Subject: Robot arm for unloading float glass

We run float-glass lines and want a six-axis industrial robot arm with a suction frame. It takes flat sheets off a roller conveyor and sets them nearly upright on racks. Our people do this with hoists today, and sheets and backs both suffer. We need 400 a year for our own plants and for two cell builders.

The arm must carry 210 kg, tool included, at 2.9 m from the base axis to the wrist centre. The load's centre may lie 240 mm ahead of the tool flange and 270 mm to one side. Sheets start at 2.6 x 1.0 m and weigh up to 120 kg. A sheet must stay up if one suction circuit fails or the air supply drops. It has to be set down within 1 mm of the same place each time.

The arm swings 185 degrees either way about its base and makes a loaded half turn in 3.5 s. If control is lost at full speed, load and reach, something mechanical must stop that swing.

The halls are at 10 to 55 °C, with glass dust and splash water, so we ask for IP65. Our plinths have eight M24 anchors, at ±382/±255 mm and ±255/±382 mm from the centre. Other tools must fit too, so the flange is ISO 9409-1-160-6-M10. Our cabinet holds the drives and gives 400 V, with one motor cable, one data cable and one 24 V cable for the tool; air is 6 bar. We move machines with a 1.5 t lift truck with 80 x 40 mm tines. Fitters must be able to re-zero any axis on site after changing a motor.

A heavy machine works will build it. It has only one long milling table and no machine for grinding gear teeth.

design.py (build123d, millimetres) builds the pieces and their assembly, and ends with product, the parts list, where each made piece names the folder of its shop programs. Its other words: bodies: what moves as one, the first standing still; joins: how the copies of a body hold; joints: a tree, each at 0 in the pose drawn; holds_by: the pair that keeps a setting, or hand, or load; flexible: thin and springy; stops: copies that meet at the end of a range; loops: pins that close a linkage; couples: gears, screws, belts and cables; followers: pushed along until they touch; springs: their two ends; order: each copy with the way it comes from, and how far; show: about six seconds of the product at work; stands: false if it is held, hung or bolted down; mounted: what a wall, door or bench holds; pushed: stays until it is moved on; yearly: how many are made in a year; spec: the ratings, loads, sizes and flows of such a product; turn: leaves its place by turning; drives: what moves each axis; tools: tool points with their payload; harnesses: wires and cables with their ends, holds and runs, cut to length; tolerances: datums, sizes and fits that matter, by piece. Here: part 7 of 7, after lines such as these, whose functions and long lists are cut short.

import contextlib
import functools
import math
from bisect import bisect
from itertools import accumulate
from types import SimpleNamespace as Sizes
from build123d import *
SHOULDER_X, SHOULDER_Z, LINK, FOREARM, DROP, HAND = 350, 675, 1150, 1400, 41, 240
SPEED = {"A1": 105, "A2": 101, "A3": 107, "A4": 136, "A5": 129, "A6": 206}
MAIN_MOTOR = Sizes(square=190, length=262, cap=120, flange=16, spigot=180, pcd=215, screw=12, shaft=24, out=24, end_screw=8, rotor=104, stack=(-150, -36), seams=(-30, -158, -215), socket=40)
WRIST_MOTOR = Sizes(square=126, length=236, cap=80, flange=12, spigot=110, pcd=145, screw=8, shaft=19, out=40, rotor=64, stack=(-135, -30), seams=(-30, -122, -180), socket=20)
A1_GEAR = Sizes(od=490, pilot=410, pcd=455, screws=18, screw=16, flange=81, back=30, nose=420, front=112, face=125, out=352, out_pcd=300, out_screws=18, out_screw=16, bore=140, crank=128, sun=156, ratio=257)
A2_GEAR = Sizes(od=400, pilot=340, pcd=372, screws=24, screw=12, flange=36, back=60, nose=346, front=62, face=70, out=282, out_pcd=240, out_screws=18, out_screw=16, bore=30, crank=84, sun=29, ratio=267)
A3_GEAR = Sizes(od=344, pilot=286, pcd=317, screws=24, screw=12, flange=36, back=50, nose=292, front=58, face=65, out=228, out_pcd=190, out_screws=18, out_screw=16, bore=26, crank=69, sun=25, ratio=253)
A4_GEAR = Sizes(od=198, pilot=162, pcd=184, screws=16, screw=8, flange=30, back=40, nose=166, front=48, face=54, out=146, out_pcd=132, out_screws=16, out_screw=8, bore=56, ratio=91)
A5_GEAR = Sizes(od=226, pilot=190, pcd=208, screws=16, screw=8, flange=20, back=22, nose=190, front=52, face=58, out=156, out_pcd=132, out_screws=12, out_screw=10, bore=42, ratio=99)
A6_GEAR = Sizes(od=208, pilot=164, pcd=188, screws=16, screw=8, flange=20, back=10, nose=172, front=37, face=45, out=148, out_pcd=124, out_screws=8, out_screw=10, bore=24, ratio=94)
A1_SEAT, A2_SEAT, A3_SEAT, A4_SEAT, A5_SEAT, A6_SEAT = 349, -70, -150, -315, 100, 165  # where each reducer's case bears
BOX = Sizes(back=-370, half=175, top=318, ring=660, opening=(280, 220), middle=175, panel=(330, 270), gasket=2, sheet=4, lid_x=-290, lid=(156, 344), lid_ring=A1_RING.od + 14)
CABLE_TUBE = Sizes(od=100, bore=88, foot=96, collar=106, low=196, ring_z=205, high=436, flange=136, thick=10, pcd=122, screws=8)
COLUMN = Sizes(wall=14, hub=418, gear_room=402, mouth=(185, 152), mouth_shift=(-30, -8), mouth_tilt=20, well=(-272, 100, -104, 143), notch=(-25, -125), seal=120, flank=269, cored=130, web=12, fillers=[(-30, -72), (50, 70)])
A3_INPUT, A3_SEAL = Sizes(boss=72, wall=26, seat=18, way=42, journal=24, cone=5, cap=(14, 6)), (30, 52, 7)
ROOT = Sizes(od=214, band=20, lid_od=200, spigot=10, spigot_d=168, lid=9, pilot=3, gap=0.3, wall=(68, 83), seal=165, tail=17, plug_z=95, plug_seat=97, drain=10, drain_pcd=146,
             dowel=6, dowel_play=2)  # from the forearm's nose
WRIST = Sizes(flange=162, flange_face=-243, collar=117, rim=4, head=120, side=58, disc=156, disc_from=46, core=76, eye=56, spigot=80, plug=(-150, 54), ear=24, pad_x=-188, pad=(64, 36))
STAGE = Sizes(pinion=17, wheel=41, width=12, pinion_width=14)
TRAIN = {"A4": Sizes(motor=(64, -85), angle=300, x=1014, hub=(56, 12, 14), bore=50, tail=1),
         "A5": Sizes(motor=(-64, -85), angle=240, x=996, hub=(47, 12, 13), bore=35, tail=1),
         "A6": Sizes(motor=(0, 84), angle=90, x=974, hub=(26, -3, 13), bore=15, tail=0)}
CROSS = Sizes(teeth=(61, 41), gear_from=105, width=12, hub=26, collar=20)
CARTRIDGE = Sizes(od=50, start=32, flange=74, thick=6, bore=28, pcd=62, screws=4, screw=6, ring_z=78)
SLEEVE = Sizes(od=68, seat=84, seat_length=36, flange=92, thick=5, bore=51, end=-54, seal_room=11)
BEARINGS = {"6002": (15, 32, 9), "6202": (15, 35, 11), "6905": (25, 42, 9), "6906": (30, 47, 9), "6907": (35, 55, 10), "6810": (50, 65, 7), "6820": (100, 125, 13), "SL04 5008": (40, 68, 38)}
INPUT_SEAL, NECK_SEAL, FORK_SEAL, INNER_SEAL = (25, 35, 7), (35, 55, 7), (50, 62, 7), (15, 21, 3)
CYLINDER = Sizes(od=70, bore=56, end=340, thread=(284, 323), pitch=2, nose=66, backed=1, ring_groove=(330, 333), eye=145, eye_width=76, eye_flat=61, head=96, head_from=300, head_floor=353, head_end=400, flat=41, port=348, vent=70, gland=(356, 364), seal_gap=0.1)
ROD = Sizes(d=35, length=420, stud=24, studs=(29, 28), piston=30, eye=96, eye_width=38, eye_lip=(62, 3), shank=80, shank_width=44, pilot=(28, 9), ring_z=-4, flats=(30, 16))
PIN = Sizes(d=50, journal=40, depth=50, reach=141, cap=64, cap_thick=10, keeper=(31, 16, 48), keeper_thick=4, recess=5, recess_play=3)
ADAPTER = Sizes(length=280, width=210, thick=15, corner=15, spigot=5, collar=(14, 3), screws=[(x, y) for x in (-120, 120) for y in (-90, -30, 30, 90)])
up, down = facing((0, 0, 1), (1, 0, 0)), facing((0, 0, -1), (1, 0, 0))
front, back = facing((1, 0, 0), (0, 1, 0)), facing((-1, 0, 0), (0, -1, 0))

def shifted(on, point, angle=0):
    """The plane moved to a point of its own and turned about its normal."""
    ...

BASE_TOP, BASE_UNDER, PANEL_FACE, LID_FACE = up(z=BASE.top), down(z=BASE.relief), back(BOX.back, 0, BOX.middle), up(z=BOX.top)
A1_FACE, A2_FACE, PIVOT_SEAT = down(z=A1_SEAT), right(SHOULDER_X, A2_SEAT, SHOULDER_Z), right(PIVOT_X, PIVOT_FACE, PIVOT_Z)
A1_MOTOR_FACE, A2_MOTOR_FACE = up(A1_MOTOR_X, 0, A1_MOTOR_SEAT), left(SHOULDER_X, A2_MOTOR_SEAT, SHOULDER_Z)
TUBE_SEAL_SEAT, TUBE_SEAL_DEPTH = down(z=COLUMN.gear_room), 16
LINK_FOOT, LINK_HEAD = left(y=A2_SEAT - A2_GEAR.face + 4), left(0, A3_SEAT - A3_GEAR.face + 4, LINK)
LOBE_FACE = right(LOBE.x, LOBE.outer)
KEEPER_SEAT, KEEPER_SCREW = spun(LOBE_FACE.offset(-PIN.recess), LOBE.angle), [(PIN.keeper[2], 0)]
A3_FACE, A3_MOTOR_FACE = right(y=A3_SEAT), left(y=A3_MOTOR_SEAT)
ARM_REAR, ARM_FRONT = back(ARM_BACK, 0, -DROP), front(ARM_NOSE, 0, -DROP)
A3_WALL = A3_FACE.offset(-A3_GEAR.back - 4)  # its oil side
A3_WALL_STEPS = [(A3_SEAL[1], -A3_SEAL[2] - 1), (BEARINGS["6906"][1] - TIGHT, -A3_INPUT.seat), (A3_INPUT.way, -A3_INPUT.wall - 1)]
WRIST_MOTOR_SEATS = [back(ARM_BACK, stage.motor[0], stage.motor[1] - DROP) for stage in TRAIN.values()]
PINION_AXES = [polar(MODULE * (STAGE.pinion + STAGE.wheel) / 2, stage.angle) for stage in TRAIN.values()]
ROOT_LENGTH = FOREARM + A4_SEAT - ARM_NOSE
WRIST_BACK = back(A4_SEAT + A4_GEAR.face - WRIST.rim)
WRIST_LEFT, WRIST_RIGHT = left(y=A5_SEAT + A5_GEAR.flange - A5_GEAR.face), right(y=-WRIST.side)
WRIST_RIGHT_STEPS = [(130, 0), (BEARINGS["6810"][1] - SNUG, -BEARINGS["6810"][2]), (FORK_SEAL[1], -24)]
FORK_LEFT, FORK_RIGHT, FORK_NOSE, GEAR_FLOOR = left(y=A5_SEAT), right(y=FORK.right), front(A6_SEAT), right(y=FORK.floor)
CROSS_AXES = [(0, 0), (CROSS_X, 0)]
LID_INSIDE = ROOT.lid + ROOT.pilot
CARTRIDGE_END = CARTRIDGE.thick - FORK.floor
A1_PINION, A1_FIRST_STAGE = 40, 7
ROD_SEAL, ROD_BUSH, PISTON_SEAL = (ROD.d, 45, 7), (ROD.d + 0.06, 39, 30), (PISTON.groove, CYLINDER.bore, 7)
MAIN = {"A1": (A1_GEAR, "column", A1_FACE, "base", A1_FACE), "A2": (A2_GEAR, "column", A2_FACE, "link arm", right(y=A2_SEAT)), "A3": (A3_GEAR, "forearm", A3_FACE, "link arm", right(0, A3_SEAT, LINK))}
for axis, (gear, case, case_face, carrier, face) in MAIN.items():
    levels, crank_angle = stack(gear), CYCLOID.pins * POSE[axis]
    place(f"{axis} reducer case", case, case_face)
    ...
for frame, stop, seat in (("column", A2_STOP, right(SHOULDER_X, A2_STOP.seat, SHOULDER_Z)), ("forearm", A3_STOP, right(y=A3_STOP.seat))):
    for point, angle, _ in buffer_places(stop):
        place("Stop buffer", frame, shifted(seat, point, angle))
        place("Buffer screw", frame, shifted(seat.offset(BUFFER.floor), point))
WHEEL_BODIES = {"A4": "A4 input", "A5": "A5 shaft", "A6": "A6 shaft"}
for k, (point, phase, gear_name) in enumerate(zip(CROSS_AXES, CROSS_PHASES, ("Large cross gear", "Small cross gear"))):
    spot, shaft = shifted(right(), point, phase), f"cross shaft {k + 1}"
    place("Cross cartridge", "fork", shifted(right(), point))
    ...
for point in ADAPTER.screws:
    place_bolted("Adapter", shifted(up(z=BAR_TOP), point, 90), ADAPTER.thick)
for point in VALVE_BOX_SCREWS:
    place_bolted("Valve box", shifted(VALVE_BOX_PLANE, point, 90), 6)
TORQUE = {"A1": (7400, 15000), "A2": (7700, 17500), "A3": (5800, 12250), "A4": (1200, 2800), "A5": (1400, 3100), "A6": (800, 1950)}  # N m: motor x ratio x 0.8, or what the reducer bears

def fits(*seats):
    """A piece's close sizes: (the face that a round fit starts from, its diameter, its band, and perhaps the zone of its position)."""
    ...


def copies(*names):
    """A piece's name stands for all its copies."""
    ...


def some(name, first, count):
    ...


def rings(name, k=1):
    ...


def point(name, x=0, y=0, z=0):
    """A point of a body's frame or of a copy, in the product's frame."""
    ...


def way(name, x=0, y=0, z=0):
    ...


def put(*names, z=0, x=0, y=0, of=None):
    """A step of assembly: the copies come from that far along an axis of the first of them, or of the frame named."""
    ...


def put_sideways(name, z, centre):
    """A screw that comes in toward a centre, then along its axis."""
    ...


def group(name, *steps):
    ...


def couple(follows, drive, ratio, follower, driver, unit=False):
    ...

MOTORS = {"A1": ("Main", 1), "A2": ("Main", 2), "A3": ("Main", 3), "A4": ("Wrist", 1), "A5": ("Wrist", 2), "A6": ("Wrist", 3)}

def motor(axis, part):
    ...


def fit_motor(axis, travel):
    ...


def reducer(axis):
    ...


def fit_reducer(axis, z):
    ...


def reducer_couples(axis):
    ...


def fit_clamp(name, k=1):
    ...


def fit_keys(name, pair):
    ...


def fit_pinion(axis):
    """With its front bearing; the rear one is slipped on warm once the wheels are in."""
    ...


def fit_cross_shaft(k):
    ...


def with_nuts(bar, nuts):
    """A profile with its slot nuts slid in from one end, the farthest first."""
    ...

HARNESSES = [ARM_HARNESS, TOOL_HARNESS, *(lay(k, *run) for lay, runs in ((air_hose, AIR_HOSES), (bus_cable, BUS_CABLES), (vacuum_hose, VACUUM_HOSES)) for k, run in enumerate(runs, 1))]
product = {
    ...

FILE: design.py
    # All mitre gears run 1 to 1, in one oil bath with the cross gears; the A5 input's turn is counted from the fork, hence its odd ratios.
    # The wrist's axes are coupled: the controller adds A4's turn to the A5 and A6 shafts, and A5's to the A6 shaft. These terms are left out
    "couples": [
        *(entry for axis in MAIN for entry in reducer_couples(axis)),
        couple("A1 rotor", "A1 centre gear", -A1_FIRST_STAGE, "A1 pinion-1", "A1 centre gear-1", True),
        couple("A4 input", "A4", A4_GEAR.ratio, "A4 reducer input-1", "A4 reducer carrier-1", True),
        couple("A5 input", "A5", -A5_GEAR.ratio - 1, "A5 reducer input-1", "A5 reducer carrier-1", True),
        couple("A5 shaft", "A5 input", A5_GEAR.ratio / (A5_GEAR.ratio + 1), "Large bevel gear-1", "Large bevel gear-2"),
        couple("A6 input", "A6", A6_GEAR.ratio, "A6 reducer input-1", "A6 reducer carrier-1", True),
        couple("cross shaft 2", "A6 input", -1, "Small bevel gear-3", "Small bevel gear-4"),
        couple("cross shaft 1", "cross shaft 2", -CROSS.teeth[1] / CROSS.teeth[0], "Large cross gear-1", "Small cross gear-1"),
        couple("A6 shaft", "cross shaft 1", 1, "Small bevel gear-1", "Small bevel gear-2"),
        *(entry for k, axis in enumerate(TRAIN, 1) for entry in (couple(f"{axis} pinion", WHEEL_BODIES[axis], -STAGE.wheel / STAGE.pinion, f"{axis} pinion-1", f"{axis} wheel-1"),
                                                                 couple(f"{axis} cardan", f"{axis} pinion", 1, f"Cardan tube-{k}", f"Cardan stub-{k}"),
                                                                 couple(f"{axis} rotor", f"{axis} cardan", 1, f"Cardan socket-{k}", f"Cardan tube-{k}")))],
    "drives": [{"joint": axis, "by": [motor(axis, "stator"), motor(axis, "rotor")], "rated": TORQUE[axis][0], "peak": TORQUE[axis][1], "speed": SPEED[axis], "brake": True}
               | ({"with": {"A5": "A4", "A6": "A5"}[axis]} if axis in ("A5", "A6") else {}) for axis in MOTORS],
    # The counterbalance's spring is the nitrogen in its two accumulators; the bellows only stretch with the rod
    "springs": [{"copy": "Rod bellows-1", "from": ["cylinder", point("cylinder", CYLINDER.head_end)], "to": ["rod", point("rod", -ROD.shank)]}],
    # The rated load includes the suction frame, which leaves 140 kg for the glass.
    "tools": [{"on": "Tool flange-1", "at": point("tool"), "payload_kg": 210}],
    "harnesses": HARNESSES,
    # The arm is built and wired on a stand, with the base open behind and below. The wrist goes on as a shut, filled unit. The counterbalance is pinned empty, then charged.
    # The wrist motors go in with their cardan shafts plugged on. The shafts' points stand 64 out of the open nose and are led into the pinions in sight, with the brakes lifted.
    "order": [
        group(
            "arm",
            group("turret", put("Column"), put("Cable tube seal", z=-80), put("Pivot pin", z=80),
                  group("centre gear", put("A1 centre gear"), put(*rings("Centre bearing", 1), z=-20), put(*rings("Centre bearing", 2), z=20)), put("@centre gear", z=-80, of="column"),
                  *fit_reducer("A1", 80), put("A1 case screw", z=130), put("Stop dog", z=40), put("Dog screw", z=150), *(put(copy, z=20) for copy in copies("Dog buffer")),
                  group("foot", put("Base"), group("tube", put("Cable tube"), put("Cable tube O-ring", z=-20)), put("@tube", z=50, of="base"), put("Cable tube screw", z=30), put("Earth stud-2", z=20),
                        group("drag stop", put("Drag stop"), put("Track keeper", x=-40), put("Inner track keeper", x=40)), put("@drag stop", z=140, of="base"),
                        put("Track screw", z=120), *(put(copy, z=10) for copy in copies("Crush tube")), put("Gauge dowel", z=20), *fit_clamp("Harness clamp", 1)),
                  put("@foot", z=-300, of="base"), put("A1 carrier screw", z=180)),
            put("@turret"), put(*some("Oil plug", 1, 2), z=30), put("Base lid", z=20, of="base"), put("Base lid screw", z=20), put_sideways("Gauge bracket-1", 12, point("base", 120)),
            *(put_sideways(screw, 40, point("base", z=BOX.top)) for screw in copies("Gauge bracket screw")), put("Short gauge cartridge-1", z=120), *fit_motor("A1", 350),
            *fit_reducer("A2", 120), put("A2 case screw", z=80), *fit_motor("A2", 330), put(*some("Stop buffer", 1, 2), z=50), put(*some("Buffer screw", 1, 2), z=60),
            put("Link arm", y=-100), put("A2 carrier screw", z=240), put(*some("Gauge cartridge", 1, 2), z=140), put(*some("Oil plug", 3, 2), z=30), put("Earth stud-3", z=20), *fit_clamp("Shoulder clamp"),
            group("elbow", put("Forearm"), put(*rings("A3 pinion bearing"), z=90), put("A3 input seal", z=-90), *fit_reducer("A3", 120), put("A3 case screw", z=80), put(*some("Stop buffer", 3, 2), z=50), put(*some("Buffer screw", 3, 2), z=60)),
            put("@elbow", y=100, of="forearm"), put("A3 carrier screw", z=150), *fit_clamp("Elbow clamp"),
            *fit_motor("A3", 280), *(step for axis in TRAIN for step in fit_motor(axis, 1250)),
            group("wrist", put("Wrist body"), put("Fork seal", z=30), put(*rings("Fork bearing"), z=-20), *(put(copy, z=30) for copy in copies("A5 buffer", "Oil plug-7")),
                  group("shafts", put("Neck sleeve"), put(*rings("Neck bearing", 1), z=-30), put(*rings("Neck bearing", 2), z=30),
                        group("middle shaft", put("A5 shaft"), put("Snap ring 35-3", z=-230), put("Needle bearing", z=20), put("Inner shaft seal", z=10)), put("@middle shaft", x=-230, of="wrist"),
                        put("Neck seal", z=-190), put("A6 shaft", z=450), put("Large shim", z=50), *fit_keys("Low key", 2), put("Large bevel gear-1", z=-40), put("Snap ring 35-4", z=30),
                        put("Thrust bearing-2", z=-30), *fit_keys("Key", 2), put("Small bevel gear-1", z=-20), put("Snap ring 15-2", z=10)),
                  put("@shafts", x=-250, of="wrist"),
                  group("roll drive", reducer("A4"), put("@A4 reducer"), put("Large needle bearing", z=130), put(*rings("Wheel bearing"), z=-40)), put("@roll drive", x=-220, of="wrist"),
                  *(put_sideways(screw, 32, point("wrist", WRIST.flange_face)) for screw in copies("A4 carrier screw")), put("Short gauge cartridge-2", z=30),
                  put("Wrist root", z=-140), *(put_sideways(screw, 55, point("forearm", FOREARM + A4_SEAT + A4_GEAR.flange, 0, -DROP)) for screw in copies("Root screw")), put("Root dowel", z=-20), put("Oil plug-5", z=30), put("Oil plug-6", z=30),
                  *fit_keys("Low key", 3), *(step for axis in TRAIN for step in fit_pinion(axis)), put("A4 wheel", z=-80), put("Snap ring 50", z=70),
                  put("Snap ring 35-2", z=-70), *fit_keys("Low key", 1), put("A5 wheel", z=-70), put("Snap ring 35-1", z=60),
                  put("Thrust bearing-1", z=-50), put("Small shim-1", z=50), *fit_keys("Key", 1), put("A6 wheel", z=-50), put(*rings("Tail bearing"), z=-30), put("Snap ring 15-1", z=20),
                  *(put(*rings("Pinion bearing", k), z=30) for k in (1, 3, 5)),
                  group("root lid", put("Root lid"), put("Root lid O-ring", z=10)), put("@root lid", x=-40, of="wrist"), put("Root lid screw", z=30), put("Pinion seal", z=20)),
            put("@wrist", x=100, of="wrist"), *(put(screw, z=190) for screw in copies("A4 case screw")),
            group("fork", put("Swing fork"), put("Oil plug-8", z=30), put("Gauge cartridge-3", z=70)), put("@fork", x=250, of="fork"),
            group("bend drive", reducer("A5"), put("@A5 reducer"), put("Large bevel gear-2", z=-30), put("Snap ring 35-5", z=10)), put("@bend drive", y=100, of="wrist"),
            put("A5 case screw", z=50), put("A5 carrier screw", z=110), put("Wrist dome", z=60), put("Dome screw", z=40), put("Dome gauge cartridge", z=30),
            *fit_cross_shaft(1), *fit_cross_shaft(2), put("Large cross gear", z=40), put("Small cross gear", z=40), put("Snap ring 15-4", "Snap ring 15-6", z=10),
            group("cover", put("Oval cover"), put("Cover O-ring", z=10)), put("@cover", y=-20, of="fork"), put("Cover screw", z=30),
            group("hand", reducer("A6"), put("@A6 reducer"), put("Small bevel gear-4", z=-20), put("Snap ring 15-7", z=10)), put("@hand", x=80, of="fork"), put("A6 case screw", z=50), put("Tool flange", z=20), put("Flange screw", z=60),
            group("counterbalance", put("Cylinder eye"), put("Cylinder barrel", z=20), put("Breather", z=10), put("Head nut", z=-60), put(*rings("Eye bearing", 1), z=70),
                  group("piston", put("Piston rod"), put("Piston O-ring", z=-40), put("Piston", z=-40), put("Piston seal", z=-30)), put("@piston", x=200, of="rod"),
                  group("head", put("Cylinder head"), put("Rod seal", z=70), put("Rod bush", z=40), put("Barrel O-ring", z=-50)), put("@head", x=400, of="rod"), put("Rod bellows", z=300),
                  put("Rod eye", x=40), put(*rings("Eye bearing", 2), z=-50),
                  *(step for k in (1, 2) for step in (put(f"Port O-ring-{k}", z=10), put(f"Accumulator block-{k}", z=20), put(*some("Block screw", 2 * k - 1, 2), z=130))),
                  *(put(copy, z=15) for copy in copies("Bonded seal 18", "Bonded seal 14", "Accumulator", "Pressure gauge", "Filling valve", "Bursting disc"))),
            put("@counterbalance", y=-150, of="cylinder") | {"turn": {"at": point("cylinder"), "axis": way("cylinder", y=-1), "angle": 12}}, put("Pivot cap", z=30), put("Pivot screw", z=50),
            put("Eye spacer", x=-100, of="rod"), put("Eye pin", z=160), put("Pin keeper", z=20), put("Keeper screw", z=30),
            group("carrier", put("Harness carrier"), *fit_clamp("Harness clamp", 2), *fit_clamp("Carrier clamp"), *fit_clamp("Conduit clamp", 1), put("Resolver box", z=20), put("Resolver box screw", z=20)),
            put("@carrier", z=200, of="column"), put("Harness carrier screw", z=40),
            put("Cable gland", z=15), put("Board post", z=50), put("Resolver board", z=40), put("Board screw", z=40),
            put("Rear conduit bracket", "Side conduit bracket", x=20), put("Bracket screw", z=30), *fit_clamp("Conduit clamp", 2), *fit_clamp("Conduit clamp", 3), *fit_clamp("Forearm clamp"),
            put("Hose boom", z=20), put("Boom screw", z=30), *fit_clamp("Hose socket"), *fit_clamp("Hose clamp"), *fit_clamp("Hose outlet"), *fit_clamp("Branch clamp"),
            put("Fork hose bracket", x=20), put("Fork bracket screw", z=30), *fit_clamp("Fork clamp"), put("Neck hose bracket", x=-20), put("Neck bracket screw", z=30), *fit_clamp("Wrist clamp"),
            group("panel", put("Connector panel"), put("Panel gasket", z=-10), put("Motor socket", z=40), put("Motor socket screw", z=20), put("Option plate", z=20), put("Option plate screw", z=20),
                  put("Data socket", "Air coupling", "Tool socket", "Blanking plug", z=30), put("Lock nut", z=20),
                  put("Earth stud-1", z=20), put("Earth nut", z=20)),
            put("@panel", x=-60, of="base"), put("Panel screw", z=20),
            group("floor", put("Base floor"), *(put(name, z=20) for name in ("Glide sheet", "Glide washer", "Glide screw"))), put("@floor", z=-20, of="base"), put("Floor screw", z=20),
            put("Resolver lid seal", z=10), put("Resolver box lid", z=20), put("Resolver lid screw", z=20)),
        put("@arm"),
        group("adapter", put("Tool adapter"), put("Tool dowel", z=20)), put("@adapter", z=-30, of="tool"), put("Tool screw", z=40),
        *(step for k in (1, 2) for step in (with_nuts(f"Bearer-{k}", some("Adapter nut", 4 * k - 3, 4) + copies("Tool clamp nut") * (k == 2)), put(f"@Bearer-{k}", z=-50, of="tool"))), *(put_sideways(screw, 30, point("tool", z=-ADAPTER.thick / 2)) for screw in copies("Adapter screw")),
        *(step for k in (1, 2) for step in (with_nuts(f"Rail-{k}", copies("Rail nut")[k - 1::2]), put(f"@Rail-{k}", z=-50, of="tool"))), put(*some("Rail washer", 1, 8), z=10), put(*some("Rail screw", 1, 8), z=60),
        *(step for k in (1, 2, 3, 4) for step in (with_nuts(f"Crossbar-{k}", copies("Valve box nut") * (k == 3) + copies("Ejector nut") * (k == 4)), put(f"@Crossbar-{k}", z=50, of="tool"))),
        put(*some("Rail washer", 9, 8), z=10), put(*some("Rail screw", 9, 8), z=60), put("Cup holder", z=20), put("Holder screw", z=30), put("Stem guide", "Stem plunger", z=60), put("Stem nut", z=90), put("Suction cup", z=20),
        put("Valve shelf", z=-20), put("Shelf screw", z=30), *(put(unit, y=400) for unit in copies("Air reservoir", "Air filter", "Ejector")[:-1]), put("Ejector-5", z=50),
        *(put(screw, z=20) for screw in copies("Valve screw")),
        *(put(copy, x=12) for copy in copies("Cup filter")), put("Vacuum gauge", "Air gauge", z=15), *(put(copy, z=15) for copy in copies("Straight fitting", "Elbow fitting")),
        put("Air plug", z=20), put("Bus terminator", z=20), put("Valve box", z=20), put("Valve box screw", z=20), *fit_clamp("Tool clamp")],
    "show": [{"move": {"A2": 5, "A3": -2, "A5": -3}, "seconds": 1},
             {"move": {"A2": -25, "A3": 12, "A5": 13}, "seconds": 1.3},
             {"move": {"A1": -185, "A2": -35, "A3": 25, "A4": 25, "A5": -60, "A6": 70}, "seconds": 2.5},
             {"move": {"A1": 0, "A2": 0, "A3": 0, "A4": 0, "A5": 0, "A6": 0}, "seconds": 2.5}],

    # The large pilots are finished under cutter compensation, gauged and corrected.
    "tolerances": {
        "Base": fits((BASE_TOP, A1_GEAR.out, "H7"), (BASE_TOP.offset(-20), CABLE_TUBE.foot, "H7")),
        "Column": fits((A1_FACE, A1_GEAR.pilot, "H7"), (A2_FACE, A2_GEAR.pilot, "H7"), (PIVOT_SEAT, PIN.d, "H7"), (TUBE_SEAL_SEAT, COLUMN.seal, "H8", 0.1),
                       *((on, MAIN_MOTOR.spigot, "H7", 0.12) for on in (A1_MOTOR_FACE, A2_MOTOR_FACE))),
        "Link arm": fits((LINK_FOOT, A2_GEAR.out, "H8"), (LINK_HEAD, A3_GEAR.out, "H8"), (KEEPER_SEAT, PIN.d, "H6"), (LOBE_FACE.offset(15 - PIN.reach), PIN.journal, "H6")),
        "Forearm": fits((A3_FACE, A3_GEAR.pilot, "H7"), (ARM_FRONT, ROOT.spigot_d, "H8"), (A3_MOTOR_FACE, MAIN_MOTOR.spigot, "H8", 0.13), (A3_WALL, A3_SEAL[1], "H8"),
                        (A3_WALL.offset(A3_WALL_STEPS[0][1] - 2), A3_WALL_STEPS[1][0], "H7", 0.04),
                        *((on, WRIST_MOTOR.spigot, "H8") for on in WRIST_MOTOR_SEATS))
                   | {"datums": [[(A3_GEAR.pilot + 10) / 2, A3_SEAT, 0], [A3_GEAR.pilot / 2, A3_SEAT + 5, 0]]},
        "Wrist root": fits((down(z=ROOT.lid), A4_GEAR.pilot, "H7"), (up(z=ROOT_LENGTH), A4_GEAR.pilot, "H7"), (down(z=ROOT.wall[0]), BEARINGS["6810"][1], "H7"),
                           *((down(*at, ROOT.wall[0]), BEARINGS["6905"][1], "H7", 0.04) for at in PINION_AXES)),
        "Root lid": fits((up(z=LID_INSIDE), BEARINGS["6202"][1], "H7", 0.04), *((up(*at, LID_INSIDE), BEARINGS["6905"][1], "H7", 0.04) for at in PINION_AXES),
                         *((up(*at), INPUT_SEAL[1], "H8") for at in PINION_AXES)),
        "Wrist body": fits((WRIST_BACK, A4_GEAR.out, "H7"), (WRIST_BACK.offset(-20), SLEEVE.seat, "H6"), (WRIST_LEFT, WRIST.spigot, "H7"), (WRIST_RIGHT, WRIST_RIGHT_STEPS[1][0], "JS7"),
                           (WRIST_RIGHT.offset(-10), FORK_SEAL[1], "H8")),
        "Swing fork": fits((FORK_LEFT, A5_GEAR.pilot, "H7"), (FORK_NOSE, A6_GEAR.pilot, "H7"), *((shifted(GEAR_FLOOR, at), CARTRIDGE.od, "H7", 0.04) for at in CROSS_AXES)),
        "Cross cartridge": fits(*((on, BEARINGS["6002"][1], "H6") for on in (down(z=CARTRIDGE.start), up(z=CARTRIDGE_END)))),
        "Cylinder barrel": fits((up(z=CYLINDER.head_from), CYLINDER.bore, "H8")),
        "Cylinder head": fits((back(CYLINDER.ring_groove[1]), CYLINDER.nose, "H8"), (front(CYLINDER.head_end), ROD_BUSH[1], "H7"), (back(CYLINDER.gland[1]), ROD.d + 2 * CYLINDER.seal_gap, "H9"), (back(CYLINDER.gland[0]), ROD_SEAL[1], "H9"))},
    "stands": False,
    "mounted": ["Base-1"],
    # IP 65 holds for motors, gears, plugs and the resolver box; the cable way through base and column is open
    "spec": {"grams": 1220000, "volts": 400, "watts": 13500, "ip": 65, "celsius": [10, 55], "mates": [["Tool flange-1", "PCD 160"]],
             "flows": [{"of": "hydraulic oil", "bar": 235, "in": point("cylinder", CYLINDER.head_from, 0, 23), "out": point(accumulator, z=60), "bore": 5} for accumulator in copies("Accumulator")]},
}
